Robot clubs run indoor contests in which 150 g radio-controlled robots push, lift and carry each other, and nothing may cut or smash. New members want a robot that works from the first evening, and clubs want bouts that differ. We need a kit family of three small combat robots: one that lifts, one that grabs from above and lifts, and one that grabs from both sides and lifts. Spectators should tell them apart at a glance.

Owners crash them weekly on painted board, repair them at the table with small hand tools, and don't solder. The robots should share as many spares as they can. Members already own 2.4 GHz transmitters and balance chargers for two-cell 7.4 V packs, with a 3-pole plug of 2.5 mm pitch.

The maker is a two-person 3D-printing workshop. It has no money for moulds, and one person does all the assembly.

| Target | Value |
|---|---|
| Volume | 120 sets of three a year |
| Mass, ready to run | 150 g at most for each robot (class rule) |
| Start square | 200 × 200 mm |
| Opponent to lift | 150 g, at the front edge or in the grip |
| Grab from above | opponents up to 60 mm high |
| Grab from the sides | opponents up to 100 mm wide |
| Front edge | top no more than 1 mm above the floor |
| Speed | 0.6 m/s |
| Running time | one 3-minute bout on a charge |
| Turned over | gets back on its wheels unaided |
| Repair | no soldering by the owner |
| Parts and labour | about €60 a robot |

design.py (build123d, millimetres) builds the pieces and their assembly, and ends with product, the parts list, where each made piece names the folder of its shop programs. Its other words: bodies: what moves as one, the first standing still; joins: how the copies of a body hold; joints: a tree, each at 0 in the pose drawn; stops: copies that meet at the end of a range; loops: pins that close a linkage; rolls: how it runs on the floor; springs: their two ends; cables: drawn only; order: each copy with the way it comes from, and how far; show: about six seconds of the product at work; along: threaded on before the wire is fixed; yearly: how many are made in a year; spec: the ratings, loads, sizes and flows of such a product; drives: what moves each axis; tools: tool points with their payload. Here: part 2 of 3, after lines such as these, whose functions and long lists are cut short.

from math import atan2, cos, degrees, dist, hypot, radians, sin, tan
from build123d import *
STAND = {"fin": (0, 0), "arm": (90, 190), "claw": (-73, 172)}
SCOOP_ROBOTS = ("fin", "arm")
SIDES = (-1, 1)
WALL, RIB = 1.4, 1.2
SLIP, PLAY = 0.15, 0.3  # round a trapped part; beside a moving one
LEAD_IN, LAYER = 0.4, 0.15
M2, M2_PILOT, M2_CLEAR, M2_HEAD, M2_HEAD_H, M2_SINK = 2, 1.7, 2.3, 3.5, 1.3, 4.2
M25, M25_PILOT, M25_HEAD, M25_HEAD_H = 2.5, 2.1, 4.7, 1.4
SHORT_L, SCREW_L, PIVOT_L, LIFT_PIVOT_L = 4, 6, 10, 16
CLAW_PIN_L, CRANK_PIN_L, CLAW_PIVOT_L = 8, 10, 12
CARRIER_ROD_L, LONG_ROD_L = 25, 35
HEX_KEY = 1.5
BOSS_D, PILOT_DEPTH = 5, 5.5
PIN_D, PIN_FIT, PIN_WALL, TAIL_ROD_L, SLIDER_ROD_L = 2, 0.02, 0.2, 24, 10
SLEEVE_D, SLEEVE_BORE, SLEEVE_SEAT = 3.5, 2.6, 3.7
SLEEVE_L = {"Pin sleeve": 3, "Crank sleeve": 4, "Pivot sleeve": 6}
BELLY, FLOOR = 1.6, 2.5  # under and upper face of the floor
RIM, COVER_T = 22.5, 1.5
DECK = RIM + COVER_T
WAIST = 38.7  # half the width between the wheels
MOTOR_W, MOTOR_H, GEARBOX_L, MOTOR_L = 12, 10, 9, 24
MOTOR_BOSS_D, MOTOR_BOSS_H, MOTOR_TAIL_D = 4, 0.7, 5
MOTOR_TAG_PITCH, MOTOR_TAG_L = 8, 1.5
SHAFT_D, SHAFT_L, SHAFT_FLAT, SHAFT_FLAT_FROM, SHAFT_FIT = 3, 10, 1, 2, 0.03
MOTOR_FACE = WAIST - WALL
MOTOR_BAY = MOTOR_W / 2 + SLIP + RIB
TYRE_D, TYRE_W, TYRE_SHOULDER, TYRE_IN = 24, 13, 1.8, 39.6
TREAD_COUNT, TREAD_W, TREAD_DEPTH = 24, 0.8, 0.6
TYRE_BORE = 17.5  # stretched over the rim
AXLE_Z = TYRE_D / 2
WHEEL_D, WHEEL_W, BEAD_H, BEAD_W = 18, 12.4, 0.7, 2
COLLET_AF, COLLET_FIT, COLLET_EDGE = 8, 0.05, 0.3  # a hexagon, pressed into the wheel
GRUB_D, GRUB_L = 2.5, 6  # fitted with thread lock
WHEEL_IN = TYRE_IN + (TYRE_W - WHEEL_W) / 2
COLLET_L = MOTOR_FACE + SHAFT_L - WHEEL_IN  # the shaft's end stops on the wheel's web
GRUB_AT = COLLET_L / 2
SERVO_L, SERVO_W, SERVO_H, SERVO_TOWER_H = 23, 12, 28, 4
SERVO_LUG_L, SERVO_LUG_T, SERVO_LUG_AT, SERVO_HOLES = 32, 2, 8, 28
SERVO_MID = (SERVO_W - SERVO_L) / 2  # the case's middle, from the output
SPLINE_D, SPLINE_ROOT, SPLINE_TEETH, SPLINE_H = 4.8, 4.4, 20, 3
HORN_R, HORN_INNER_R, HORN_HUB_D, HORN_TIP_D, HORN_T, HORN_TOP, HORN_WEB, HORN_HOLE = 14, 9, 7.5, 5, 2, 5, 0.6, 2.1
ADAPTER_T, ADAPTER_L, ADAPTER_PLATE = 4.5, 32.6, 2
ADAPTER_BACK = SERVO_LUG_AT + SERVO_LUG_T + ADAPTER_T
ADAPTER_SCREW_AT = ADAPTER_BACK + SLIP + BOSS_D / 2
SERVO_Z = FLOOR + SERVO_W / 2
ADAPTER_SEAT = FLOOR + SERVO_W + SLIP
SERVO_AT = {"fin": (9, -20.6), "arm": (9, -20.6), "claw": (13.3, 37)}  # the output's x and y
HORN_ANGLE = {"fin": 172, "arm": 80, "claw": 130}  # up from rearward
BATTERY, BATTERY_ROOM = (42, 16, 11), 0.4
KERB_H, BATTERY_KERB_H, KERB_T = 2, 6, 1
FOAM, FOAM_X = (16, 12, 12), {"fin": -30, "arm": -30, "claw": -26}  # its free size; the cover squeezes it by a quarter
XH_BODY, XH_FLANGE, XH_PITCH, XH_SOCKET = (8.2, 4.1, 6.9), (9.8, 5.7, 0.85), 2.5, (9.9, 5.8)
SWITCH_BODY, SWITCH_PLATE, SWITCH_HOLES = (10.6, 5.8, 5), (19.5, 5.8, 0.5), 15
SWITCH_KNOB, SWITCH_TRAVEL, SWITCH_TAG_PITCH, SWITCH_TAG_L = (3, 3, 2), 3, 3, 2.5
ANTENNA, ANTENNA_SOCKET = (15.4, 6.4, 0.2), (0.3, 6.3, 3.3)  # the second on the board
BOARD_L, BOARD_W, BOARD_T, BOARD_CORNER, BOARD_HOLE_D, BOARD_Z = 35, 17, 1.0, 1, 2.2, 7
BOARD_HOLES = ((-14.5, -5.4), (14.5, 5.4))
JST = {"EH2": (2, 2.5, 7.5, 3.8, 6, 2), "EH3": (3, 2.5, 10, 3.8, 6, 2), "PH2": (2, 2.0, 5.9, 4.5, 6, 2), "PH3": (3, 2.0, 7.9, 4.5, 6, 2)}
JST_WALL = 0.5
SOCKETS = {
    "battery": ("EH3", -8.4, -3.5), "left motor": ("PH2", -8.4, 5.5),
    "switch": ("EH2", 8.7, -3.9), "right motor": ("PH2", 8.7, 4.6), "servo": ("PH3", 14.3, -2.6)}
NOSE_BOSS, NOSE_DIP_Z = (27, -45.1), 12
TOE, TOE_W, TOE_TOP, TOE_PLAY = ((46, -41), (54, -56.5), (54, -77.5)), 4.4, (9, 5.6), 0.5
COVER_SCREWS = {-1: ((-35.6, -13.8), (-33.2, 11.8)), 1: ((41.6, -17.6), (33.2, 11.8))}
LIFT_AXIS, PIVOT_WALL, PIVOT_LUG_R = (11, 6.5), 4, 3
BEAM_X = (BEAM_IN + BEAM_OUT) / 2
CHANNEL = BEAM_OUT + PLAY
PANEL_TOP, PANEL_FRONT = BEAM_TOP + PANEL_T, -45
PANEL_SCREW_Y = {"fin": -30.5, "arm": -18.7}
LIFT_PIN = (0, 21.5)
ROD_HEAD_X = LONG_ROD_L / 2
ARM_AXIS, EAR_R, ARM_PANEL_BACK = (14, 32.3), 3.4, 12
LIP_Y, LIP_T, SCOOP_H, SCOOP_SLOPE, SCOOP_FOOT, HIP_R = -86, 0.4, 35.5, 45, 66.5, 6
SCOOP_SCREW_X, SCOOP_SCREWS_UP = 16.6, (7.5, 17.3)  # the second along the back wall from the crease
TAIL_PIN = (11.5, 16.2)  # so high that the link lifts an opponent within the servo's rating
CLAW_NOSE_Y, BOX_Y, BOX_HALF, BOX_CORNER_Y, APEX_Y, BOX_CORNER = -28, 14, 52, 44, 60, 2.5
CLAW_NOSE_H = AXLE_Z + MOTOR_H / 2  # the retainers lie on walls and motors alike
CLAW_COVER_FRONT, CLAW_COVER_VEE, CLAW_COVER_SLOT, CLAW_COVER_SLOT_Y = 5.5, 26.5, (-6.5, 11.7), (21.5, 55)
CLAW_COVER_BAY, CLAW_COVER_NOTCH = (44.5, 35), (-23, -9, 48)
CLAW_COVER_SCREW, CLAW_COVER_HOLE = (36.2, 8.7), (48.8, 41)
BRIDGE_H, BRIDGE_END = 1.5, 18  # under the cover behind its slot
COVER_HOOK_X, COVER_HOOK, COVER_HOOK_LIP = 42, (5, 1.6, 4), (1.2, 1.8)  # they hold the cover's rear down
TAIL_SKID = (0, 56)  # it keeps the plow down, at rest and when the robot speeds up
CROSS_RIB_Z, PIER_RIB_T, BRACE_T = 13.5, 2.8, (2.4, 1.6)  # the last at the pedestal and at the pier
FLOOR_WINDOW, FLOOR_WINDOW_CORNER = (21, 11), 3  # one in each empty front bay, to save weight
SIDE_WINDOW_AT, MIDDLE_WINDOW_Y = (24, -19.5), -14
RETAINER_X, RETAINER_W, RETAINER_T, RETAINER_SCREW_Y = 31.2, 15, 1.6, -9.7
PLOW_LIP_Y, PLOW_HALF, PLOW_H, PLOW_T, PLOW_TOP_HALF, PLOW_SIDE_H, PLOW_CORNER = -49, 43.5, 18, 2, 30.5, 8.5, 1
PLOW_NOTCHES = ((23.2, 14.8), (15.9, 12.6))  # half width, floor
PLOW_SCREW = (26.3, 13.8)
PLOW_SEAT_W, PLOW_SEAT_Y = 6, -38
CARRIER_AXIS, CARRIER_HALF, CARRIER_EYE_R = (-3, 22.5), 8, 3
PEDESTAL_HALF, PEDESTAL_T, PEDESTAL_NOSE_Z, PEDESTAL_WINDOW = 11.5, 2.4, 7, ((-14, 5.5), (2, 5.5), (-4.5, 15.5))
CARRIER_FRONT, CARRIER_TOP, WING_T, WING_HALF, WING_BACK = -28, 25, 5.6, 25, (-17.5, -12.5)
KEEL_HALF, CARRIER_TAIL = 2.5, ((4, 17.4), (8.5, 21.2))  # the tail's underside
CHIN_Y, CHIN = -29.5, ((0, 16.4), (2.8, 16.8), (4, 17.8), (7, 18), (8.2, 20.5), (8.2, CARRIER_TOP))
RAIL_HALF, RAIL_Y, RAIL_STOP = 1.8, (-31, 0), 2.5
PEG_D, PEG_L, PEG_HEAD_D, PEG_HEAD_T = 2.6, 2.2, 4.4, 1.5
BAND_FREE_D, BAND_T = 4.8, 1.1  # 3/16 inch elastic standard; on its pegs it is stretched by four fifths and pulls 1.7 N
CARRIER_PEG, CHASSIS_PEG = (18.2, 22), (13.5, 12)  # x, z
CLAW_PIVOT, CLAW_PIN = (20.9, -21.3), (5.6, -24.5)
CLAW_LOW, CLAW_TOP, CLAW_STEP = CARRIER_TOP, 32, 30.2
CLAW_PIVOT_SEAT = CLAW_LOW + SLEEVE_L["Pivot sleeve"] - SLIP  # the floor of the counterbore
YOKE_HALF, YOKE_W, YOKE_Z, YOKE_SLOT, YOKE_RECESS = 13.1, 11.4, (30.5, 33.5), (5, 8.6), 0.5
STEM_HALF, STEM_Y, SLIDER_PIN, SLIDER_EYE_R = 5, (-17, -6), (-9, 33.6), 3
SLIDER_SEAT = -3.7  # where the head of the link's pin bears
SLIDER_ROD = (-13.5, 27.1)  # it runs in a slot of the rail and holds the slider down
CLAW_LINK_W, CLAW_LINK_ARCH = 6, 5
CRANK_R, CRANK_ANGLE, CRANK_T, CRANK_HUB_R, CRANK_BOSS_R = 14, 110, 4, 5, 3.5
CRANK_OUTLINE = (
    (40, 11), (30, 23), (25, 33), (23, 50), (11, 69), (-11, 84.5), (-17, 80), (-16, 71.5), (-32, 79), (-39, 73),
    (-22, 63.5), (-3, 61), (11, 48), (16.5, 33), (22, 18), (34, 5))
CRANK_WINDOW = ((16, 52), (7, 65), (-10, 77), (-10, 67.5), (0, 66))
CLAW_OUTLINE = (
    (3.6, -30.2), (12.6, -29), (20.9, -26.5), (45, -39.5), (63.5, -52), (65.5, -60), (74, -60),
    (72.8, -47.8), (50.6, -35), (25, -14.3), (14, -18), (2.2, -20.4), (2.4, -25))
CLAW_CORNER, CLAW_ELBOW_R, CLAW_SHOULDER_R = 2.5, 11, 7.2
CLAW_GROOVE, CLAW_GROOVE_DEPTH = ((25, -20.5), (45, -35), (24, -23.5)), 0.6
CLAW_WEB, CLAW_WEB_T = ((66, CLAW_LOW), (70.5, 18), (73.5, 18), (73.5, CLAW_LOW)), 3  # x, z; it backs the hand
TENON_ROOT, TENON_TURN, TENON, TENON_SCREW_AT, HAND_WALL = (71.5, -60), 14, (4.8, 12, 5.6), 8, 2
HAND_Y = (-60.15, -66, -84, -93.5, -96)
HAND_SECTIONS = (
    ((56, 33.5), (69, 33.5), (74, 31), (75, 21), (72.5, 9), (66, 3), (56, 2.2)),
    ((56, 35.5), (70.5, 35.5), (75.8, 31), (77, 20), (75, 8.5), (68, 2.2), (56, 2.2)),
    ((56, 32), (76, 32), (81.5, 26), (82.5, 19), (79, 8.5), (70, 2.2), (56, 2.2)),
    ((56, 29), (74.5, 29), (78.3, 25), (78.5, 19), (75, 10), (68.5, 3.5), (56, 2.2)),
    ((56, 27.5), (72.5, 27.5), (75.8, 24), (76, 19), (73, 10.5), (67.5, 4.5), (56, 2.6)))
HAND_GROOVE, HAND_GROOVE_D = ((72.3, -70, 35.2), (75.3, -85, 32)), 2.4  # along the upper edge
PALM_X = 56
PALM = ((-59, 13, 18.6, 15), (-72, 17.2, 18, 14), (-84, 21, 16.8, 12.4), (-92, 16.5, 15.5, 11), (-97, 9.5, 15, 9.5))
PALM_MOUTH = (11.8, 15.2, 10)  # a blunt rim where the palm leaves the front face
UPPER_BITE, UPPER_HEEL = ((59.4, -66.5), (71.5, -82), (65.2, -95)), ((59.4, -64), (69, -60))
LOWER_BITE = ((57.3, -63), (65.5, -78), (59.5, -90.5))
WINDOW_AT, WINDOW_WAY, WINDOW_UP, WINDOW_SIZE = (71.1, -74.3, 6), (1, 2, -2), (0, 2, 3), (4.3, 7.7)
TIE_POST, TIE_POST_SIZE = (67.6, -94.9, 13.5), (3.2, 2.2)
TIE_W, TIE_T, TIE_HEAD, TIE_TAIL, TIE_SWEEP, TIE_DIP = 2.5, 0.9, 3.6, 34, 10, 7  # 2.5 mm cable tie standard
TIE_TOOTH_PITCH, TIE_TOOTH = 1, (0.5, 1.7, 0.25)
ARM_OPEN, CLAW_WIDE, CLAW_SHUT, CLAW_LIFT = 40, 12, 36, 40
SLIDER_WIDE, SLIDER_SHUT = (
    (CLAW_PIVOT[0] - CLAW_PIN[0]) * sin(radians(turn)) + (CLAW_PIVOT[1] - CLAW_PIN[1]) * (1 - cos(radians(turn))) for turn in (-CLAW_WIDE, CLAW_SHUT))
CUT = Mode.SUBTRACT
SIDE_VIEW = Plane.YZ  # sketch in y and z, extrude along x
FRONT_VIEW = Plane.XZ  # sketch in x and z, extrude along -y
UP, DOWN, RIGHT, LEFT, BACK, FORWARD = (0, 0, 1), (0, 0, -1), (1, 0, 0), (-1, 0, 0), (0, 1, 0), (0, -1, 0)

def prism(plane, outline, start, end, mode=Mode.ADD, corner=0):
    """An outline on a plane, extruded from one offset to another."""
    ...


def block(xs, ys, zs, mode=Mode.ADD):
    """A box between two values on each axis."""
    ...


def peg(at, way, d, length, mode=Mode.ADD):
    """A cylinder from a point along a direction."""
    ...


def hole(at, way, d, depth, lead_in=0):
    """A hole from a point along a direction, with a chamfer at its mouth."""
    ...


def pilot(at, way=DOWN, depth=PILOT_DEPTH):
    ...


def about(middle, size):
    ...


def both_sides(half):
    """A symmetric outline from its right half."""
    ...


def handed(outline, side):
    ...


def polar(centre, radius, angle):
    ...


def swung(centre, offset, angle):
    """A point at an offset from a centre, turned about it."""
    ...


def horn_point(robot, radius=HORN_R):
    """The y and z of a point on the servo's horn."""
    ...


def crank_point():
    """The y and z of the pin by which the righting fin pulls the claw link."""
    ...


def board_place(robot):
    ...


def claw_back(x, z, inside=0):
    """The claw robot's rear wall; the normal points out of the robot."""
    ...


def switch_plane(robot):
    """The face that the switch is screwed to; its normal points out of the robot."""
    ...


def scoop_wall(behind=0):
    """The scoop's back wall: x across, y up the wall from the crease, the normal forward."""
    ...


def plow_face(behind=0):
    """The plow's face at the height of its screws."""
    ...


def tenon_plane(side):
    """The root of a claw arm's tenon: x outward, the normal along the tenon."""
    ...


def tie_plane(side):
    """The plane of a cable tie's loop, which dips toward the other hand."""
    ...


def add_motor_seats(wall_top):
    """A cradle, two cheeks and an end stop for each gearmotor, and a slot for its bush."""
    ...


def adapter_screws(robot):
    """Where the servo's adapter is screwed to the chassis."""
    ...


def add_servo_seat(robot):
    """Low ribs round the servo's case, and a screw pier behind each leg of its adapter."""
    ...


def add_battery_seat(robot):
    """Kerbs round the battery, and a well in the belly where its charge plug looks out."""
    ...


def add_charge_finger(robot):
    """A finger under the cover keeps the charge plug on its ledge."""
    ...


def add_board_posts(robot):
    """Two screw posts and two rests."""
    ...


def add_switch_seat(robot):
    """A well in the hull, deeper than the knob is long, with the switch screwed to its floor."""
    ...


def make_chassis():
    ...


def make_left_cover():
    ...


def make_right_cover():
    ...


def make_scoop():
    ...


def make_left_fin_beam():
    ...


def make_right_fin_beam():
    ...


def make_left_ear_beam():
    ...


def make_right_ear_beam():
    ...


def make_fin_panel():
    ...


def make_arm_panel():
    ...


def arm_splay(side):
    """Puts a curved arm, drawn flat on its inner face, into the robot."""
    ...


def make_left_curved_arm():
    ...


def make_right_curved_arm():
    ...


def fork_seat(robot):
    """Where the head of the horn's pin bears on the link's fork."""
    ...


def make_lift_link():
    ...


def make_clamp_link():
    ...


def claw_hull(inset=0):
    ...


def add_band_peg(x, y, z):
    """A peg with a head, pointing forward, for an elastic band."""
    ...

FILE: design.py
def make_claw_chassis():
    seat = plow_face(PLOW_T).origin
    inner, outer = CARRIER_HALF + PLAY, PEDESTAL_HALF
    pivot_y, pivot_z = CARRIER_AXIS
    with BuildPart() as chassis:
        prism(Plane.XY, claw_hull(), BELLY, RIM, corner=BOX_CORNER)
        prism(Plane.XY, claw_hull(WALL), FLOOR, RIM, CUT, corner=BOX_CORNER - WALL)
        block((-BOX_HALF, BOX_HALF), (CLAW_NOSE_Y, MOTOR_BAY - RIB), (CLAW_NOSE_H, RIM), CUT)
        # Seats for the carrier's foot and for the cover's bridge
        block((-inner, inner), (CLAW_NOSE_Y, CLAW_NOSE_Y + WALL), (CHIN[0][1], RIM), CUT)
        block((CLAW_COVER_NOTCH[1] - PLAY, BRIDGE_END + 2 * PLAY), (BOX_CORNER_Y, APEX_Y), (RIM - BRIDGE_H, RIM), CUT)
        add_motor_seats(RIM)
        add_servo_seat("claw")
        add_battery_seat("claw")
        add_board_posts("claw")
        add_switch_seat("claw")
        # A rib from one motor's cheek to the other's carries the pedestal, and the stop that the carrier's tail lands on at full lift
        block((-MOTOR_FACE, MOTOR_FACE), (MOTOR_BAY - RIB, MOTOR_BAY), (FLOOR, CROSS_RIB_Z))
        (front, low), (back, high) = (swung(CARRIER_AXIS, (y - pivot_y, z - pivot_z), -CLAW_LIFT) for y, z in CARRIER_TAIL)
        stop = [((front + back) / 2, FLOOR), ((front + back) / 2, (low + high) / 2), (back, high), (MOTOR_BAY, CROSS_RIB_Z), (MOTOR_BAY, FLOOR)]
        prism(SIDE_VIEW, stop, -KEEL_HALF, KEEL_HALF)
        # A rib from the servo's front pier to the wall, and a brace to the pedestal that takes the link's pull
        x, _ = adapter_screws("claw")[0]
        block((x, WAIST), (BOX_Y, BOX_Y + PIER_RIB_T), (FLOOR, CROSS_RIB_Z))
        root = MOTOR_BAY - RIB
        prism(Plane.XY, [(inner, root), (x, BOX_Y), (x, BOX_Y + BRACE_T[1]), (inner, root + BRACE_T[0])], FLOOR, CROSS_RIB_Z)
        # The rear pier runs on into the rear wall over its whole height
        x, y = adapter_screws("claw")[1]
        on_pier = [(edge, y + BOSS_D / 2) for edge in about(x, BOSS_D)]
        in_wall = [(edge, claw_back(edge, FLOOR).origin.Y - WALL / 2) for edge, _ in reversed(on_pier)]
        prism(Plane.XY, [*on_pier, *in_wall], FLOOR, ADAPTER_SEAT)
        # Windows in the floor behind the plow
        with BuildSketch(Plane.XY.offset(BELLY)):
            with Locations(*((side * SIDE_WINDOW_AT[0], SIDE_WINDOW_AT[1]) for side in SIDES)):
                RectangleRounded(*FLOOR_WINDOW, FLOOR_WINDOW_CORNER)
            with Locations((0, MIDDLE_WINDOW_Y)):
                RectangleRounded(*FLOOR_WINDOW, FLOOR_WINDOW_CORNER, rotation=90)
        extrude(amount=FLOOR - BELLY, mode=CUT)
        for side in SIDES:
            # Bosses for the cover and the motor retainer, and a window for the cover's hook
            for (x, y), top in ((CLAW_COVER_SCREW, RIM), ((RETAINER_X, RETAINER_SCREW_Y), CLAW_NOSE_H)):
                peg((side * x, y, FLOOR), UP, BOSS_D, top - FLOOR)
                pilot((side * x, y, top))
            with Locations(claw_back(side * COVER_HOOK_X, RIM - COVER_HOOK[2] + (COVER_HOOK_LIP[1] - PLAY) / 2, WALL / 2)):
                Box(COVER_HOOK[0] + 4 * PLAY, COVER_HOOK_LIP[1] + PLAY + 2 * SLIP, WALL + PLAY, mode=CUT)
            # Seat of the plow
            slope = lambda z: (seat.Y + z - seat.Z, z)
            outline = [(CLAW_NOSE_Y, BELLY), (CLAW_NOSE_Y, CLAW_NOSE_H), slope(CLAW_NOSE_H), slope(seat.Z + PLOW_SEAT_Y - seat.Y), (PLOW_SEAT_Y, BELLY)]
            prism(SIDE_VIEW, outline, *about(side * PLOW_SCREW[0], PLOW_SEAT_W))
            pilot(seat + Vector(side * PLOW_SCREW[0], 0, 0), -plow_face().z_dir)
            # Pedestal: a web from the nose wall to the cross rib, with an eye on a corbel for the carrier's pivot
            front, back = about(pivot_y, 2 * CARRIER_EYE_R)
            web = [(CLAW_NOSE_Y + WALL, FLOOR), (MOTOR_BAY, FLOOR), (MOTOR_BAY, CROSS_RIB_Z), (back, pivot_z), (front, pivot_z), (CLAW_NOSE_Y + WALL, PEDESTAL_NOSE_Z)]
            xs = sorted((side * inner, side * (inner + PEDESTAL_T)))
            prism(SIDE_VIEW, web, *xs)
            prism(SIDE_VIEW, PEDESTAL_WINDOW, *xs, CUT, corner=RIB)
            under = pivot_z - CARRIER_EYE_R
            prism(FRONT_VIEW, handed([(inner, pivot_z), (outer, pivot_z), (outer, under), (inner, under - outer + inner)], side), -back, -front)
            peg((side * inner, *CARRIER_AXIS), (side, 0, 0), 2 * CARRIER_EYE_R, outer - inner)
            add_band_peg(side * CHASSIS_PEG[0], CLAW_NOSE_Y, CHASSIS_PEG[1])
        hole((-outer, *CARRIER_AXIS), RIGHT, M2_CLEAR, outer - inner, LEAD_IN)
        pilot((inner, *CARRIER_AXIS), RIGHT, outer - inner)
        # The tail skid's head bears on the belly and just clears the floor, so that the weight stays on the tyres
        peg((*TAIL_SKID, FLOOR), UP, BOSS_D + RIB, SHORT_L)
        pilot((*TAIL_SKID, BELLY), UP, PILOT_DEPTH)
    return chassis.part


def make_claw_cover():
    left, right = CLAW_COVER_SLOT
    bay_x, bay_y = CLAW_COVER_BAY
    with BuildPart() as cover:
        prism(Plane.XY, claw_hull(), RIM - BRIDGE_H, DECK, corner=BOX_CORNER)
        # A plate, twice as thick in the narrow bridge between its halves
        with BuildPart(mode=CUT):
            block((-BOX_HALF, BOX_HALF), (CLAW_NOSE_Y, APEX_Y), (RIM - BRIDGE_H, RIM))
            block((CLAW_COVER_NOTCH[1], BRIDGE_END), (BOX_CORNER_Y, APEX_Y), (RIM - BRIDGE_H, RIM), CUT)
        # Open in front for the carrier, along the middle for the link and fin, over the switch, and in a bay at each side
        front = [(-BOX_HALF, CLAW_NOSE_Y), (BOX_HALF, CLAW_NOSE_Y), (BOX_HALF, CLAW_COVER_FRONT), (CLAW_COVER_VEE, CLAW_COVER_FRONT), (right, CLAW_COVER_SLOT_Y[0]),
                 (left, CLAW_COVER_SLOT_Y[0]), (-CLAW_COVER_VEE, CLAW_COVER_FRONT), (-BOX_HALF, CLAW_COVER_FRONT)]
        prism(Plane.XY, front, RIM, DECK, CUT)
        prism(Plane.XY, [(left, 0), (right, 0), (right, CLAW_COVER_SLOT_Y[1]), (left, CLAW_COVER_SLOT_Y[1])], RIM - BRIDGE_H, DECK, CUT, corner=2 * WALL)
        block(CLAW_COVER_NOTCH[:2], (CLAW_COVER_NOTCH[2], APEX_Y), (RIM, DECK), CUT)
        for side in SIDES:
            block((side * bay_x, side * BOX_HALF), (BOX_Y, bay_y), (RIM, DECK), CUT)
            for x, y in (CLAW_COVER_SCREW, CLAW_COVER_HOLE):
                hole((side * x, y, DECK), DOWN, M2_CLEAR, COVER_T)
            # A hook into the rear wall
            wall, (width, thickness, drop), (reach, lip) = claw_back(side * COVER_HOOK_X, RIM, WALL + SLIP), COVER_HOOK, COVER_HOOK_LIP
            hook = [(0, 0), (-thickness, 0), (-thickness, -drop), (reach, -drop), (reach, lip - drop - PLAY), (reach - PLAY, lip - drop), (0, lip - drop)]
            prism(Plane(wall.origin, x_dir=wall.z_dir, z_dir=wall.x_dir), hook, *about(0, width))
        add_charge_finger("claw")
    return cover.part


def make_motor_retainer():
    with BuildPart() as retainer:
        block(about(0, RETAINER_W), (CLAW_NOSE_Y, CLAW_COVER_FRONT), (CLAW_NOSE_H, CLAW_NOSE_H + RETAINER_T))
        fillet(retainer.edges().filter_by(Axis.Z).group_by(Axis.Y)[0], WALL)
        chamfer(retainer.faces().sort_by(Axis.Z)[-1].edges(), RETAINER_T / 2)
        hole((0, RETAINER_SCREW_Y, CLAW_NOSE_H), UP, M2_CLEAR, RETAINER_T)
    return retainer.part


def make_plow():
    back = PLOW_LIP_Y + PLOW_H - LIP_T + PLOW_T
    corners = Vector(PLOW_TOP_HALF, back - PLOW_T, PLOW_H), Vector(PLOW_HALF, PLOW_LIP_Y, LIP_T), Vector(PLOW_HALF, back - PLOW_T, PLOW_SIDE_H)

    def hip(side, under=0):
        a, b, c = (Vector(side * p.X, p.Y, p.Z) for p in corners)
        return Plane(a, z_dir=(b - a).cross(c - a) * side).offset(-under)

    with BuildPart() as plow:
        prism(SIDE_VIEW, [(PLOW_LIP_Y, 0), (back, 0), (back, PLOW_H), (back - PLOW_T, PLOW_H), (PLOW_LIP_Y, LIP_T)], -PLOW_HALF, PLOW_HALF)
        for side in SIDES:
            split(bisect_by=hip(side), keep=Keep.BOTTOM)
        prism(Plane.XY, both_sides([(PLOW_HALF, PLOW_LIP_Y), (PLOW_HALF, 0)]), 0, PLOW_H, Mode.INTERSECT, PLOW_CORNER)
        with BuildPart(mode=CUT):
            block(about(0, 2 * (PLOW_HALF - PLOW_T)), (PLOW_LIP_Y, back), (0, PLOW_H))
            for plane in (plow_face(PLOW_T), hip(-1, WALL), hip(1, WALL)):
                split(bisect_by=plane, keep=Keep.BOTTOM)
        for half, floor in PLOW_NOTCHES:
            block((-half, half), (PLOW_LIP_Y, back), (floor, PLOW_H), CUT)
            block((-half, half), (PLOW_LIP_Y + floor + PLOW_T - LIP_T, back), (0, floor), CUT)
        for side in SIDES:
            hole(plow_face().from_local_coords((side * PLOW_SCREW[0], 0, 0)), -plow_face().z_dir, M2_CLEAR, PLOW_T + PLAY)
    return plow.part


def make_carrier():
    wing, under, hub = CARRIER_TOP - WING_T, CHIN[0][1], CARRIER_AXIS[0] + CARRIER_EYE_R
    knee, stop, end = CLAW_NOSE_Y + WALL + 2 * PLAY, STEM_Y[1] + SLIDER_SHUT, CARRIER_TAIL[-1][0]
    with BuildPart() as carrier:
        # A deck with wings for the claws' pivots, on a keel; its foot rests on the chassis' nose
        plan = [(WING_HALF, CARRIER_FRONT), (WING_HALF, WING_BACK[0]), (CARRIER_HALF, WING_BACK[1]), (CARRIER_HALF, hub)]
        prism(Plane.XY, both_sides(plan), wing, CARRIER_TOP, corner=PLOW_T)
        block(about(0, 2 * CARRIER_HALF), (CARRIER_FRONT, knee), (under, wing))
        keel = [(knee, wing), (knee, under), (hub, under), *CARRIER_TAIL, (end, CARRIER_TOP), (hub, CARRIER_TOP), (hub, wing)]
        prism(SIDE_VIEW, keel, -KEEL_HALF, KEEL_HALF)
        prism(FRONT_VIEW, both_sides(CHIN), LEAD_IN - CARRIER_FRONT, -CHIN_Y)
        block(about(0, 2 * CARRIER_HALF), (CARRIER_FRONT - LEAD_IN, CARRIER_FRONT), (wing, CARRIER_TOP))
        # The slider's rail; the slot's front end stops the claws when wide, a block on the tail when shut
        block((-RAIL_HALF, RAIL_HALF), RAIL_Y, (CARRIER_TOP, CLAW_STEP))
        with BuildSketch(SIDE_VIEW):
            y, z = SLIDER_ROD
            ends = y + SLIDER_WIDE + (M2_CLEAR - PIN_D) / 2, y + SLIDER_SHUT + PLAY
            SlotCenterPoint((sum(ends) / 2, z), (ends[1], z), M2_CLEAR)
        extrude(amount=RAIL_HALF, both=True, mode=CUT)
        tail = [(hub, wing), (stop + RAIL_STOP, CARRIER_TOP - RAIL_STOP), (stop + RAIL_STOP, CARRIER_TOP + RAIL_STOP), (stop, CARRIER_TOP + RAIL_STOP), (stop, CARRIER_TOP), (hub, CARRIER_TOP)]
        prism(SIDE_VIEW, tail, -STEM_HALF, STEM_HALF)
        hole((-CARRIER_HALF, *CARRIER_AXIS), RIGHT, M2_CLEAR, 2 * CARRIER_HALF, LEAD_IN)
        for side in SIDES:
            hole((side * CLAW_PIVOT[0], CLAW_PIVOT[1], CARRIER_TOP), DOWN, M25_PILOT, WING_T)
            add_band_peg(side * CARRIER_PEG[0], CARRIER_FRONT, CARRIER_PEG[1])
    return carrier.part


def make_slider():
    low, top = YOKE_Z
    fork = RAIL_HALF + PLAY
    with BuildPart() as slider:
        with BuildSketch(Plane.XY.offset(low)):
            with Locations((0, CLAW_PIN[1])):
                SlotOverall(2 * YOKE_HALF, YOKE_W)
        extrude(amount=top - low)
        # A stem that straddles the rail, with a fork on top for the link
        block((-STEM_HALF, STEM_HALF), (CLAW_PIN[1], STEM_Y[1]), YOKE_Z)
        block((-STEM_HALF, STEM_HALF), STEM_Y, (CARRIER_TOP + SLIP, low))
        peg((-STEM_HALF, *SLIDER_PIN), RIGHT, 2 * SLIDER_EYE_R, STEM_HALF + SLIDER_SEAT + PIVOT_L)
        block((-fork + SLIP, fork - SLIP), STEM_Y, (CLAW_LOW, low), CUT)
        block((-fork, fork), (SLIDER_PIN[0] - SLIDER_EYE_R - 3 * PLAY, STEM_Y[1]), (low - 2 * PLAY, SLIDER_PIN[1] + SLIDER_EYE_R), CUT)
        hole((-STEM_HALF, *SLIDER_PIN), RIGHT, M2_CLEAR, STEM_HALF)
        hole((SLIDER_SEAT, *SLIDER_PIN), LEFT, M2_SINK, STEM_HALF)
        pilot((fork, *SLIDER_PIN), RIGHT, STEM_HALF)
        hole((-STEM_HALF, *SLIDER_ROD), RIGHT, PIN_D, 2 * STEM_HALF, PLAY)
        # A slot for each claw's pin, recessed for its head
        for width, depth in ((SLEEVE_SEAT, top - low), (M25_HEAD + 2 * PLAY, YOKE_RECESS)):
            with BuildSketch(Plane.XY.offset(top)):
                with Locations(*((side * sum(YOKE_SLOT) / 2, CLAW_PIN[1]) for side in SIDES)):
                    SlotCenterToCenter(YOKE_SLOT[1] - YOKE_SLOT[0], width)
            extrude(amount=-depth, mode=CUT)
    return slider.part


def make_claw_link():
    length = dist(crank_point(), SLIDER_PIN)
    with BuildPart() as link:
        # Arched over the rail
        with BuildSketch(SIDE_VIEW):
            with BuildLine() as arch:
                ThreePointArc((0, 0), (length / 2, CLAW_LINK_ARCH), (length, 0))
            SlotArc(arch.edge(), CLAW_LINK_W)
            with Locations((length, 0)):
                Circle(CRANK_BOSS_R)
        extrude(amount=RAIL_HALF, both=True)
        for y, bore in ((0, M2_CLEAR), (length, SLEEVE_SEAT)):
            hole((-RAIL_HALF, y, 0), RIGHT, bore, 2 * RAIL_HALF, PLAY)
    return link.part


def make_righting_fin():
    outer = SERVO_AT["claw"][0] - HORN_TOP
    hub, pin, seat = horn_point("claw", 0), crank_point(), SLEEVE_L["Crank sleeve"] / 2
    with BuildPart() as fin:
        prism(SIDE_VIEW, CRANK_OUTLINE, outer - CRANK_T, outer, corner=CRANK_BOSS_R)
        prism(SIDE_VIEW, CRANK_WINDOW, outer - CRANK_T, outer, CUT, corner=KERB_T)
        peg((outer, *hub), LEFT, 2 * CRANK_HUB_R, CRANK_T)
        peg((outer, *pin), LEFT, 2 * CRANK_BOSS_R, outer - seat)
        hole((seat, *pin), RIGHT, M25_PILOT, outer)
        hole((outer, *hub), LEFT, BOSS_D, CRANK_T)
        for radius in (HORN_INNER_R, HORN_R):
            pilot((outer, *horn_point("claw", radius)), LEFT, CRANK_T)
    return fin.part


def hand_screw_plane(side):
    """The seat of the screw that holds a hand on its tenon; the normal points into the palm."""
    root = tenon_plane(side)
    return Plane(root.from_local_coords((-TENON[0] / 2 - HAND_WALL, 0, TENON_SCREW_AT)), z_dir=-root.x_dir)


def make_claw_arm(side):
    pivot = (side * CLAW_PIVOT[0], CLAW_PIVOT[1])
    with BuildPart() as arm:
        with BuildSketch(Plane.XY.offset(CLAW_LOW)) as plan:
            Polygon(*handed(CLAW_OUTLINE, side), align=None)
            corners = [v for v in plan.vertices() if v.Y > TENON_ROOT[1]]
            elbow = max(corners, key=lambda v: side * v.X)
            fillet([v for v in corners if v is not elbow], CLAW_CORNER)
            fillet(plan.vertices().sort_by_distance(elbow)[0], CLAW_ELBOW_R)
        extrude(amount=CLAW_TOP - CLAW_LOW, dir=UP)
        # The inner end steps down under the slider's yoke
        with BuildSketch(Plane.XY.offset(CLAW_STEP)):
            with Locations((pivot[0] / 2, pivot[1])):
                Rectangle(CLAW_PIVOT[0] - CLAW_SHOULDER_R, CLAW_PIVOT[0])
            with Locations((0, pivot[1])):
                Rectangle(CLAW_PIVOT[0], CLAW_PIVOT[0])
            with Locations(pivot):
                Circle(CLAW_SHOULDER_R, mode=CUT)
        extrude(amount=CLAW_TOP - CLAW_STEP, mode=CUT)
        prism(Plane.XY, handed(CLAW_GROOVE, side), CLAW_TOP - CLAW_GROOVE_DEPTH, CLAW_TOP, CUT)
        with Locations(tenon_plane(side).offset(-CLAW_CORNER)):
            Box(TENON[0], TENON[2], TENON[1] + CLAW_CORNER, align=(Align.CENTER, Align.CENTER, Align.MIN))
        fillet(arm.edges().filter_by(Axis.Z).sort_by(Axis.Y)[:2], 2 * LEAD_IN)
        prism(FRONT_VIEW, handed(CLAW_WEB, side), -TENON_ROOT[1] - CLAW_WEB_T, -TENON_ROOT[1])
        hole((*pivot, CLAW_TOP), DOWN, M25_HEAD + 2 * PLAY, CLAW_TOP - CLAW_PIVOT_SEAT)
        hole((*pivot, CLAW_PIVOT_SEAT), DOWN, SLEEVE_SEAT, CLAW_PIVOT_SEAT - CLAW_LOW, PLAY)
        hole((side * CLAW_PIN[0], CLAW_PIN[1], CLAW_STEP), DOWN, M25_PILOT, CLAW_STEP - CLAW_LOW)
        seat = hand_screw_plane(side)
        hole(seat.origin, -seat.z_dir, M2_PILOT, 2 * SCREW_L)
    return arm.part


def make_left_claw_arm():
    return make_claw_arm(-1)


def make_right_claw_arm():
    return make_claw_arm(1)


def make_hand(side):
    middle = PALM[0][2]
    with BuildPart() as hand:
        # A faceted bowl, open toward the other hand
        for y, outline in zip(HAND_Y, HAND_SECTIONS):
            with BuildSketch(FRONT_VIEW.offset(-y)):
                Polygon(*outline, align=None)
        loft(ruled=True)
        for y, depth, z, half in PALM:
            with BuildSketch(FRONT_VIEW.offset(-y)):
                with Locations((PALM_X - RIB, z)):
                    Ellipse(depth + RIB, half)
        loft(mode=CUT)
        with BuildSketch(FRONT_VIEW.offset(-HAND_Y[-1])):
            with Locations((PALM_X - RIB, PALM_MOUTH[1])):
                Ellipse(PALM_MOUTH[0] + RIB, PALM_MOUTH[2])
        extrude(amount=-HAND_WALL, mode=CUT)
        # A bite out of each rim leaves two teeth above and two below
        for bite, heel, heights in ((UPPER_BITE, UPPER_HEEL, (middle, 2 * CLAW_TOP)), (LOWER_BITE, [(LOWER_BITE[0][0], HAND_Y[0])], (0, middle))):
            with BuildSketch(Plane.XY.offset(heights[0])):
                with BuildLine():
                    ThreePointArc(*bite)
                    Polyline(bite[2], (bite[2][0], 2 * HAND_Y[-1]), (0, 2 * HAND_Y[-1]), (0, 0), (heel[-1][0], 0), *heel[::-1], bite[0])
                make_face()
            extrude(amount=heights[1] - heights[0], dir=UP, mode=CUT)
        with BuildSketch(Plane(WINDOW_AT, x_dir=Vector(WINDOW_WAY).cross(Vector(WINDOW_UP)), z_dir=WINDOW_WAY)):
            Ellipse(*WINDOW_SIZE)
        extrude(amount=middle, both=True, mode=CUT)
        start, end = (Vector(spot) for spot in HAND_GROOVE)
        with BuildSketch(Plane((start + end) / 2, x_dir=end - start, z_dir=(end - start).cross(Vector(RIGHT)))):
            SlotCenterToCenter((end - start).length, HAND_GROOVE_D)
        extrude(amount=HAND_GROOVE_D / 2, both=True, mode=CUT)
        # The cable tie's channel, round a post in the front wall
        with BuildSketch(tie_plane(1)):
            Rectangle(*(size + 2 * (TIE_T + PLAY) for size in TIE_POST_SIZE))
            Rectangle(*TIE_POST_SIZE, mode=CUT)
        extrude(amount=TIE_W / 2 + SLIP, both=True, mode=CUT)
        # A groove in the back for the arm's tenon, and the seat of its screw in the palm
        seat = hand_screw_plane(1)
        peg(seat.origin, -seat.z_dir, M2_SINK, HAND_WALL)
        with Locations(tenon_plane(1).offset(-CLAW_CORNER).location * Pos(-TENON[0] / 2, 0, 0)):
            Box(3 * TENON[0], TENON[2] + 2 * SLIP, TENON[1] + CLAW_CORNER + SLIP, align=(Align.MIN, Align.CENTER, Align.MIN), mode=CUT)
        hole(seat.origin, -seat.z_dir, M2_CLEAR, HAND_WALL)
        hole(seat.origin, seat.z_dir, M2_SINK + PLAY, SCREW_L)
        if side < 0:
            mirror(about=Plane.YZ, mode=Mode.REPLACE)
    return hand.part


def make_left_hand():
    return make_hand(-1)


def make_right_hand():
    return make_hand(1)


# ---------------------------------------------------------------- made pieces that all three share


def bead_section(radius):
    """The rim's bead and the tyre's groove, as radius and height from the middle."""
    return [(radius, -BEAD_W / 2 - BEAD_H), (radius + BEAD_H, -BEAD_W / 2), (radius + BEAD_H, BEAD_W / 2), (radius, BEAD_W / 2 + BEAD_H)]


def make_wheel():
    rim, web = WHEEL_D / 2, COLLET_L + RIB
    bead = [(r, z + WHEEL_W / 2) for r, z in bead_section(rim)]
    with BuildPart() as wheel:
        with BuildSketch(Plane.XZ):
            Polygon((0, 0), (rim - LEAD_IN, 0), (rim, LEAD_IN), *bead, (rim, WHEEL_W), (rim - KERB_T, WHEEL_W), (rim - KERB_T, web), (0, web), align=None)
        revolve(axis=Axis.Z)
        # A pocket for the collet, and the set screw's way to it
        with BuildSketch():
            RegularPolygon((COLLET_AF - COLLET_FIT) / 2, 6, major_radius=False)
        extrude(amount=COLLET_L, mode=CUT)
        chamfer(wheel.faces().sort_by(Axis.Z)[0].inner_wires()[0].edges(), LEAD_IN)
        hole((0, 0, GRUB_AT), BACK, GRUB_D + PLAY, WHEEL_D)
    return wheel.part


def make_collet():
    flat = COLLET_AF / 2
    with BuildPart() as collet:
        with BuildSketch():
            RegularPolygon(flat, 6, major_radius=False)
        extrude(amount=COLLET_L)
        # The end that enters the wheel is chamfered
        start = flat - COLLET_EDGE
        with BuildSketch(Plane.XZ):
            Polygon((start, COLLET_L), (COLLET_AF, COLLET_L), (COLLET_AF, COLLET_L - COLLET_AF + start), align=None)
        revolve(axis=Axis.Z, mode=CUT)
        hole((0, 0, COLLET_L), DOWN, SHAFT_D, COLLET_L, COLLET_EDGE)
        hole((0, 0, GRUB_AT), BACK, GRUB_D, COLLET_AF)
    return collet.part


def make_servo_adapter():
    """Two legs for the servo's lugs under a plate that is screwed to the chassis; in the servo's frame, y points down."""
    lugs, seat = ADAPTER_T - ADAPTER_BACK, SERVO_Z - ADAPTER_SEAT
    with BuildPart() as adapter:
        block(about(SERVO_MID, ADAPTER_L), (seat, SERVO_W / 2 - SLIP), (-ADAPTER_BACK, lugs))
        chamfer(adapter.faces().sort_by(Axis.Y)[-1].edges(), LEAD_IN)
        block(about(SERVO_MID, SERVO_L + 2 * SLIP), (seat, SERVO_W / 2), (-ADAPTER_BACK, lugs), CUT)
        block(about(SERVO_MID, ADAPTER_L), (seat - ADAPTER_PLATE, seat), (-ADAPTER_SCREW_AT - BOSS_D / 2, lugs))
        for x in about(SERVO_MID, SERVO_HOLES):
            pilot((x, 0, lugs), depth=ADAPTER_T)
            hole((x, seat, -ADAPTER_SCREW_AT), FORWARD, M2_CLEAR, ADAPTER_PLATE)
    return adapter.part


def make_control_board():
    with BuildPart() as board:
        with BuildSketch():
            RectangleRounded(BOARD_L, BOARD_W, BOARD_CORNER)
            with Locations(*BOARD_HOLES):
                Circle(BOARD_HOLE_D / 2, mode=CUT)
        extrude(amount=BOARD_T)
    return board.part


# ---------------------------------------------------------------- bought parts


def make_button_screw(d, length, head, height):
    with BuildPart() as screw:
        with BuildSketch(Plane.XZ):
            with BuildLine():
                Polyline((head / 4, height), (0, height), (0, -length), (d / 2 - PLAY, -length), (d / 2, PLAY - length),
                         (d / 2, 0), (head / 2, 0), (head / 2, height / 5))
                RadiusArc((head / 2, height / 5), (head / 4, height), -head / 2)
            make_face()
        revolve(axis=Axis.Z)
        with BuildSketch(Plane.XY.offset(height)):
            RegularPolygon(HEX_KEY / 2, 6, major_radius=False)
        extrude(amount=-0.8 * height, mode=CUT)
    return screw.part


def make_cap_screw(length):
    """ISO 4762 M2."""
    with BuildPart() as screw:
        peg((0, 0, 0), UP, 3.8, M2)
        peg((0, 0, 0), DOWN, M2, length)
        chamfer(screw.edges().filter_by(GeomType.CIRCLE).sort_by(Axis.Z)[::3], SLIP)
        with BuildSketch(Plane.XY.offset(M2)):
            RegularPolygon(HEX_KEY / 2, 6, major_radius=False)
        extrude(amount=-M2 / 2, mode=CUT)
    return screw.part


def make_horn_screw():
    """ISO 7045 M2 x 6."""
    with BuildPart() as screw:
        peg((0, 0, 0), UP, 4, 1.6)
        fillet(screw.edges().sort_by(Axis.Z)[-1], 0.9)
        peg((0, 0, 0), DOWN, M2, SCREW_L)
        with Locations((0, 0, 1.6)):
            Box(2, 0.5, 2, mode=CUT)
            Box(0.5, 2, 2, mode=CUT)
    return screw.part


def make_set_screw():
    """ISO 4026 M2.5 x 6."""
    with BuildPart() as screw:
        peg((0, 0, 0), DOWN, GRUB_D, GRUB_L)
        chamfer(screw.edges().sort_by(Axis.Z)[0], 0.5)
        with BuildSketch():
            RegularPolygon(0.65, 6, major_radius=False)
        extrude(amount=-GRUB_D / 2, mode=CUT)
    return screw.part


def make_spring_pin(length):
    """A slotted tube, as it sits squeezed in its holes."""
    with BuildPart() as pin:
        peg((0, 0, 0), UP, PIN_D + PIN_FIT, length)
        chamfer(pin.edges().filter_by(GeomType.CIRCLE), SLIP)
        hole((0, 0, 0), UP, PIN_D - 2 * PIN_WALL, length)
        block((0, PIN_D), about(0, PIN_WALL), (0, length), CUT)
    return pin.part


def make_sleeve(length):
    with BuildPart() as sleeve:
        peg((0, 0, 0), UP, SLEEVE_D, length)
        hole((0, 0, 0), UP, SLEEVE_BORE, length)
    return sleeve.part


def make_gearmotor():
    with BuildPart() as motor:
        with BuildSketch(Plane.XY.offset(-GEARBOX_L)):
            Circle(MOTOR_W / 2)
            Rectangle(MOTOR_W, MOTOR_H, mode=Mode.INTERSECT)
        extrude(amount=GEARBOX_L - MOTOR_L)
        # Three plates on two pillars, with the gear train between them
        for z in (0, -GEARBOX_L / 2 + 0.5, -GEARBOX_L + 1):
            block(about(0, MOTOR_W), about(0, MOTOR_H), (z - 1, z))
        for side in SIDES:
            peg((side * 4.5, side * 3.5, 0), DOWN, 2.4, GEARBOX_L)
            peg((side * 2, side * -1.5, 0), DOWN, 6, GEARBOX_L)
            block(about(side * MOTOR_TAG_PITCH / 2, 0.4), about(0, 1.5), (-MOTOR_L - MOTOR_TAG_L, -MOTOR_L))
        peg((0, 0, -GEARBOX_L), UP, MOTOR_BOSS_D, GEARBOX_L + MOTOR_BOSS_H)
        peg((0, 0, -MOTOR_L), DOWN, MOTOR_TAIL_D, 1)
        hole((0, 0, MOTOR_BOSS_H), DOWN, SHAFT_D, GEARBOX_L / 2 + MOTOR_BOSS_H)
    return motor.part


def make_motor_shaft():
    with BuildPart() as shaft:
        peg((0, 0, -GEARBOX_L / 2), UP, SHAFT_D - SHAFT_FIT, SHAFT_L + GEARBOX_L / 2)
        chamfer(shaft.edges().sort_by(Axis.Z)[-1], COLLET_EDGE)
        block((SHAFT_FLAT, SHAFT_D), about(0, SHAFT_D), (SHAFT_FLAT_FROM, SHAFT_L), CUT)
    return shaft.part

def make_tyre():
    rim, half = TYRE_BORE / 2, TYRE_W / 2
    with BuildPart() as tyre:
        with BuildSketch(Plane.XZ) as section:
            Polygon((TYRE_D / 2, half), (TYRE_D / 2, -half), (rim, -half), *bead_section(rim), (rim, half), align=None)
            fillet(section.vertices().group_by(Axis.X)[-1], TYRE_SHOULDER)
        revolve(axis=Axis.Z)
        # Two rows of blocks, half a pitch apart
        for row, side in enumerate(SIDES):
            with Locations((0, 0, side * half / 2)):
                with PolarLocations(TYRE_D / 2, TREAD_COUNT, start_angle=(row + 0.5) * 180 / TREAD_COUNT):
                    Box(2 * TREAD_DEPTH, TREAD_W, half + TREAD_W, mode=CUT)
    return tyre.part


def spline_section(fit=0):
    return [polar((0, 0), (SPLINE_ROOT if k % 2 else SPLINE_D) / 2 + fit, k * 180 / SPLINE_TEETH) for k in range(2 * SPLINE_TEETH)]


def make_servo():
    with BuildPart() as servo:
        block(about(SERVO_MID, SERVO_L), about(0, SERVO_W), (-SERVO_H, -SERVO_TOWER_H))
        fillet(servo.edges().filter_by(Axis.Z), 0.8)
        block(about(SERVO_MID, SERVO_LUG_L), about(0, SERVO_W - 0.4), (-SERVO_LUG_AT - SERVO_LUG_T, -SERVO_LUG_AT))
        peg((0, 0, 0), DOWN, SERVO_W - 0.4, SERVO_TOWER_H)
        peg((-SERVO_W / 2, 0, 0), DOWN, 5.5, SERVO_TOWER_H)
        hole((0, 0, 0), DOWN, SPLINE_D + 2 * SHAFT_FIT, SERVO_LUG_AT)
        for x in about(SERVO_MID, SERVO_HOLES):
            hole((x, 0, -SERVO_LUG_AT), DOWN, M2_CLEAR, SERVO_LUG_T)
    return servo.part


def make_servo_output():
    with BuildPart() as output:
        peg((0, 0, 0), DOWN, SPLINE_D, SERVO_LUG_AT)
        prism(Plane.XY, spline_section(), 0, SPLINE_H)
        hole((0, 0, SPLINE_H), DOWN, M2, SCREW_L + 1)
    return output.part


def make_horn():
    with BuildPart() as horn:
        with BuildSketch(Plane.XY.offset(HORN_TOP)):
            with Locations((HORN_R / 2, 0)):
                SlotCenterToCenter(HORN_R, HORN_TIP_D)
        extrude(amount=-HORN_T)
        peg((0, 0, PLAY), UP, HORN_HUB_D, HORN_TOP - PLAY)
        prism(Plane.XY, spline_section(SHAFT_FIT / 2), 0, SPLINE_H, CUT)
        hole((0, 0, 0), UP, M2_CLEAR, HORN_TOP)
        hole((0, 0, SPLINE_H + HORN_WEB), UP, M2_SINK, HORN_TOP)
        for radius in (HORN_INNER_R, HORN_R):
            hole((radius, 0, HORN_TOP), DOWN, HORN_HOLE, HORN_T)
    return horn.part


def make_battery():
    with BuildPart() as battery:
        Box(*BATTERY, align=(Align.CENTER, Align.CENTER, Align.MIN))
        fillet(battery.edges(), 1.2)
    return battery.part


def make_charge_plug():
    """It stands on its flange, with the sockets downward."""
    with BuildPart() as plug:
        Box(*XH_FLANGE, align=(Align.CENTER, Align.CENTER, Align.MIN))
        Box(*XH_BODY, align=(Align.CENTER, Align.CENTER, Align.MAX))
        with Locations((0, 0, -XH_BODY[2])):
            with GridLocations(XH_PITCH, 0, 3, 1):
                Box(1, 1, XH_BODY[2], mode=CUT)
    return plug.part


def make_foam_pad():
    """As it sits, squeezed between cover and battery."""
    with BuildPart() as pad:
        Box(*FOAM[:2], RIM - FLOOR - BATTERY[2] + PLAY, align=(Align.CENTER, Align.CENTER, Align.MAX))
    return pad.part


def make_antenna():
    with BuildPart() as antenna:
        with BuildSketch():
            RectangleRounded(*ANTENNA[:2], BOARD_CORNER)
        extrude(amount=ANTENNA[2])
    return antenna.part


def make_switch():
    length, width, depth = SWITCH_BODY
    with BuildPart() as switch:
        Box(*SWITCH_PLATE, align=(Align.CENTER, Align.CENTER, Align.MIN))
        block(about(0, length), about(0, width), (-depth, 0))
        block(about(0, SWITCH_KNOB[0] + SWITCH_TRAVEL), about(0, SWITCH_KNOB[1] + 2 * SHAFT_FIT), (-depth / 2, SWITCH_PLATE[2]), CUT)
        for x in (-SWITCH_TAG_PITCH, 0, SWITCH_TAG_PITCH):
            block(about(x, 0.5), about(0, 1.5), (-depth - SWITCH_TAG_L, -depth))
        for x in about(0, SWITCH_HOLES):
            hole((x, 0, 0), UP, M2_CLEAR, SWITCH_PLATE[2])
    return switch.part


def make_switch_knob():
    with BuildPart() as knob:
        block(about(SWITCH_TRAVEL / 2, SWITCH_KNOB[0]), about(0, SWITCH_KNOB[1]), (-SWITCH_BODY[2] / 2, SWITCH_PLATE[2] + SWITCH_KNOB[2]))
    return knob.part


def make_socket(kind):
    """A shrouded header with a keyway in one wall; its pins lie along y."""
    _, _, length, width, height, _ = JST[kind]
    with BuildPart() as socket:
        block(about(0, width), about(0, length), (0, height))
        block(about(0, width - 2 * JST_WALL), about(0, length - 2 * JST_WALL), (RIB, height), CUT)
        block((0, width), about(0, length / 3), (height / 2, height), CUT)
    return socket.part


def make_plug(kind):
    _, _, length, width, height, proud = JST[kind]
    with BuildPart() as plug:
        block(about(0, width - 2 * JST_WALL), about(0, length - 2 * JST_WALL), (RIB, height))
        block((0, width / 2), about(0, length / 3), (height / 2, height))
        block(about(0, width), about(0, length), (height, height + proud))
    return plug.part


def make_cable_tie():
    """A loop round the hand's post, the head in front of it, and the tail left long."""
    width, depth = TIE_POST_SIZE
    head = (-width / 2, -depth / 2 - TIE_HEAD / 2 - SLIP, 0)
    tail = Plane(head, x_dir=(-cos(radians(TIE_SWEEP)), -sin(radians(TIE_SWEEP)), 0), z_dir=(sin(radians(TIE_SWEEP)), -cos(radians(TIE_SWEEP)), 0))
    with BuildPart() as tie:
        with BuildSketch():
            RectangleRounded(width + 2 * TIE_T, depth + 2 * TIE_T, TIE_T)
            Rectangle(width, depth, mode=CUT)
        extrude(amount=TIE_W / 2, both=True)
        with Locations(head):
            Box(TIE_HEAD, TIE_HEAD, TIE_HEAD)
        fillet(tie.edges().group_by(Axis.Y)[0], 2 * LEAD_IN)
        # The tail is cut off aslant, and has ratchet teeth on its front
        prism(tail, [(0, -TIE_W / 2), (TIE_TAIL - RIB, -TIE_W / 2), (TIE_TAIL, TIE_W / 2), (0, TIE_W / 2)], *about(0, TIE_T))
        with Locations(tail.location * Pos((TIE_TAIL + TIE_HEAD / 2 - RIB) / 2, 0, TIE_T / 2)):
            with GridLocations(TIE_TOOTH_PITCH, 0, int((TIE_TAIL - TIE_HEAD - RIB) / TIE_TOOTH_PITCH), 1):
                Box(*TIE_TOOTH, align=(Align.CENTER, Align.CENTER, Align.MAX), mode=CUT)
    return tie.part


def make_elastic_band():
    span = dist(CARRIER_PEG, CHASSIS_PEG)
    with BuildPart() as band:
        with BuildSketch():
            with Locations((span / 2, 0)):
                SlotCenterToCenter(span, PEG_D + 2 * BAND_T)
                SlotCenterToCenter(span, PEG_D, mode=CUT)
        extrude(amount=BAND_T / 2, both=True)
    return band.part


# ---------------------------------------------------------------- places, in each robot's own frame

ROBOTS = tuple(STAND)
WHEELS = [(robot, side) for robot in ROBOTS for side in SIDES]
SIDE_NAME = {-1: "left", 1: "right"}


def stand(robot):
    return Pos(*STAND[robot])


def world(robot, point):
    return list((stand(robot) * Pos(*point)).position)


def facing(at, out):
    """The place of a screw whose head stands out along a direction."""
    return Plane(at, z_dir=out).location


def axle(side, x, flat=UP):
    """On a wheel's axle, facing outward, with the shaft's flat on top."""
    return Plane((side * x, 0, AXLE_Z), x_dir=flat, z_dir=(side, 0, 0)).location


def hub_place(side):
    """A wheel or collet, with the set screw's hole on top."""
    return axle(side, WHEEL_IN, (0, side, 0))


def servo_place(robot, angle=0):
    return Plane((*SERVO_AT[robot], SERVO_Z), x_dir=(0, *polar((0, 0), 1, angle)), z_dir=LEFT).location


def horn_place(robot):
    return servo_place(robot, HORN_ANGLE[robot])


def link_place(start, end):
    return Pos(0, *start) * Rot(degrees(atan2(end[1] - start[1], end[0] - start[0])), 0, 0)


def socket_place(robot, name):
    return board_place(robot) * Pos(*SOCKETS[name][1:], BOARD_T)


def band_place(side):
    (x0, z0), (x1, z1) = CHASSIS_PEG, CARRIER_PEG
    return Plane((side * x0, CLAW_NOSE_Y - PEG_L / 2, z0), x_dir=(side * (x1 - x0), 0, z1 - z0), z_dir=FORWARD).location


def claw_pin_place(side, height=0):
    return Pos(side * CLAW_PIN[0], CLAW_PIN[1], CLAW_STEP + height)


def claw_pivot_place(side, height=0):
    return Pos(side * CLAW_PIVOT[0], CLAW_PIVOT[1], CARRIER_TOP + height)


# Screws by kind, then by robot and job
SCREWS = {"Screw": {}, "Short screw": {}, "Pivot screw": {}, "Lift pivot screw": {}}
for robot in ROBOTS:
    SCREWS["Screw"] |= {
        (robot, "board"): [board_place(robot) * Pos(*spot, BOARD_T) for spot in BOARD_HOLES],
        (robot, "adapter"): [Pos(*spot, ADAPTER_SEAT + ADAPTER_PLATE) for spot in adapter_screws(robot)],
        (robot, "servo"): [servo_place(robot) * Pos(x, 0, -SERVO_LUG_AT) for x in about(SERVO_MID, SERVO_HOLES)]}
    SCREWS["Short screw"] |= {
        (robot, "switch"): [switch_plane(robot).location * Pos(x, 0, SWITCH_PLATE[2]) for x in about(0, SWITCH_HOLES)],
        (robot, "skids"): [facing((side * TOE[-1][0], TOE[-1][1], BELLY), DOWN) for side in SIDES] if robot in SCOOP_ROBOTS
        else [facing((*TAIL_SKID, BELLY), DOWN)]}
for robot in SCOOP_ROBOTS:
    SCREWS["Screw"] |= {
        (robot, "covers"): [Pos(*spot, DECK) for side in SIDES for spot in ((side * NOSE_BOSS[0], NOSE_BOSS[1]), *COVER_SCREWS[side])],
        (robot, "panel"): [Pos(side * BEAM_X, PANEL_SCREW_Y[robot], PANEL_TOP) for side in SIDES],
        (robot, "scoop"): [scoop_wall().location * Pos(side * SCOOP_SCREW_X, up, 0) for side in SIDES for up in SCOOP_SCREWS_UP]}
    SCREWS["Pivot screw"][robot, "horn"] = [facing((fork_seat(robot), *horn_point(robot)), RIGHT)]
    SCREWS["Lift pivot screw"] |= {(robot, side): [facing((side * (CHANNEL + PIVOT_WALL), *LIFT_AXIS), (side, 0, 0))] for side in SIDES}
SCREWS["Screw"] |= {
    ("claw", "cover"): [Pos(side * CLAW_COVER_SCREW[0], CLAW_COVER_SCREW[1], DECK) for side in SIDES],
    ("claw", "retainers"): [Pos(side * RETAINER_X, RETAINER_SCREW_Y, CLAW_NOSE_H + RETAINER_T) for side in SIDES],
    ("claw", "horn"): [facing((SERVO_AT["claw"][0] - HORN_TOP + HORN_T, *horn_point("claw", r)), RIGHT) for r in (HORN_INNER_R, HORN_R)],
    ("claw", "plow"): [plow_face().location * Pos(side * PLOW_SCREW[0], 0, 0) for side in SIDES],
    **{("claw", side): [hand_screw_plane(side).location] for side in SIDES}}
SCREWS["Pivot screw"]["claw", "slider"] = [facing((SLIDER_SEAT, *SLIDER_PIN), LEFT)]


def screw_places(kind):
    return [stand(robot) * place for (robot, _), places in SCREWS[kind].items() for place in places]


def screws(kind, robot, job):
    """The copies' names."""
    jobs = [key for key, places in SCREWS[kind].items() for _ in places]
    return [f"{kind}-{n}" for n, key in enumerate(jobs, 1) if key == (robot, job)]


def socket_places(kind):
    return [stand(robot) * socket_place(robot, name) for robot in ROBOTS for name in SOCKETS if SOCKETS[name][0] == kind]


def connector(robot, name, part):
    kind = SOCKETS[name][0]
    alike = [(r, n) for r in ROBOTS for n in SOCKETS if SOCKETS[n][0] == kind]
    return f"{kind} {part}-{alike.index((robot, name)) + 1}"


def of(robot, piece):
    """The name of a robot's copy of a piece that each robot has once."""
    return f"{piece}-{ROBOTS.index(robot) + 1}"


def at_wheel(robot, side, piece):
    return f"{piece}-{WHEELS.index((robot, side)) + 1}"


if __name__ == "__main__":
    fin, arm, claw = (stand(robot) for robot in ROBOTS)
    chassis, left_cover, right_cover, scoop = make_chassis(), make_left_cover(), make_right_cover(), make_scoop()
    motor, shaft, collet, grub, wheel, tyre = make_gearmotor(), make_motor_shaft(), make_collet(), make_set_screw(), make_wheel(), make_tyre()
    servo, output, horn, adapter = make_servo(), make_servo_output(), make_horn(), make_servo_adapter()
    board, battery, switch, knob = make_control_board(), make_battery(), make_switch(), make_switch_knob()
    sockets, plugs = ({kind: make(kind) for kind in JST} for make in (make_socket, make_plug))
    retainer, tie, band = make_motor_retainer(), make_cable_tie(), make_elastic_band()
    charge_plug, foam, antenna = make_charge_plug(), make_foam_pad(), make_antenna()
    short_screw, screw, pivot_screw, lift_pivot = (make_button_screw(M2, length, M2_HEAD, M2_HEAD_H) for length in (SHORT_L, SCREW_L, PIVOT_L, LIFT_PIVOT_L))
    claw_pin, crank_pin, claw_pivot = (make_button_screw(M25, length, M25_HEAD, M25_HEAD_H) for length in (CLAW_PIN_L, CRANK_PIN_L, CLAW_PIVOT_L))
    sleeves = {name: make_sleeve(length) for name, length in SLEEVE_L.items()}
    horn_screw, long_rod = make_horn_screw(), make_cap_screw(LONG_ROD_L)
    assembly = Compound(children=[
        fin * chassis,  # Orange chassis-1
        fin * left_cover,  # Purple left cover-1
        fin * right_cover,  # Purple right cover-1
        fin * make_left_fin_beam(),  # Left fin beam-1
        fin * make_right_fin_beam(),  # Right fin beam-1
        fin * make_fin_panel(),  # Fin panel-1
        fin * link_place(horn_point("fin"), LIFT_PIN) * make_lift_link(),  # Lift link-1
        fin * facing((-ROD_HEAD_X, *LIFT_PIN), LEFT) * long_rod,  # Long rod-1
        *[place * scoop for place in (fin, arm)],  # Scoop
        arm * chassis,  # Yellow chassis-1
        arm * left_cover,  # Green left cover-1
        arm * right_cover,  # Green right cover-1
        arm * make_left_ear_beam(),  # Left ear beam-1
        arm * make_right_ear_beam(),  # Right ear beam-1
        arm * make_arm_panel(),  # Arm panel-1
        arm * arm_splay(-1) * make_left_curved_arm(),  # Left curved arm-1
        arm * arm_splay(1) * make_right_curved_arm(),  # Right curved arm-1
        arm * link_place(horn_point("arm"), TAIL_PIN) * make_clamp_link(),  # Clamp link-1
        arm * facing((-ROD_HEAD_X, *ARM_AXIS), LEFT) * long_rod,  # Long rod-2
        arm * facing((-TAIL_ROD_L / 2, *TAIL_PIN), RIGHT) * make_spring_pin(TAIL_ROD_L),  # Tail rod-1
        claw * make_claw_chassis(),  # Claw chassis-1
        claw * make_claw_cover(),  # Claw cover-1
        claw * make_plow(),  # Plow-1
        *[claw * Pos(side * RETAINER_X, 0, 0) * retainer for side in SIDES],  # Motor retainer
        claw * make_carrier(),  # Carrier-1
        claw * facing((-PEDESTAL_HALF, *CARRIER_AXIS), LEFT) * make_cap_screw(CARRIER_ROD_L),  # Carrier rod-1
        *[claw * band_place(side) * band for side in SIDES],  # Elastic band
        claw * make_slider(),  # Slider-1
        claw * facing((-SLIDER_ROD_L / 2, *SLIDER_ROD), RIGHT) * make_spring_pin(SLIDER_ROD_L),  # Slider rod-1
        claw * link_place(SLIDER_PIN, crank_point()) * make_claw_link(),  # Claw link-1
        claw * facing((-SLEEVE_L["Crank sleeve"] / 2, *crank_point()), RIGHT) * sleeves["Crank sleeve"],  # Crank sleeve-1
        claw * facing((-SLEEVE_L["Crank sleeve"] / 2, *crank_point()), LEFT) * crank_pin,  # Crank screw-1
        claw * make_righting_fin(),  # Righting fin-1
        claw * make_left_claw_arm(),  # Left claw arm-1
        claw * make_right_claw_arm(),  # Right claw arm-1
        claw * make_left_hand(),  # Left hand-1
        claw * make_right_hand(),  # Right hand-1
        *[claw * tie_plane(side).location * tie for side in SIDES],  # Cable tie
        *[claw * claw_pivot_place(side) * sleeves["Pivot sleeve"] for side in SIDES],  # Pivot sleeve
        *[claw * claw_pivot_place(side, SLEEVE_L["Pivot sleeve"]) * claw_pivot for side in SIDES],  # Claw pivot screw
        *[claw * claw_pin_place(side) * sleeves["Pin sleeve"] for side in SIDES],  # Pin sleeve
        *[claw * claw_pin_place(side, SLEEVE_L["Pin sleeve"]) * claw_pin for side in SIDES],  # Claw pin screw
        *[stand(robot) * axle(side, MOTOR_FACE, BACK) * motor for robot, side in WHEELS],  # Gearmotor
        *[stand(robot) * axle(side, MOTOR_FACE) * shaft for robot, side in WHEELS],  # Motor shaft
        *[stand(robot) * hub_place(side) * collet for robot, side in WHEELS],  # Collet
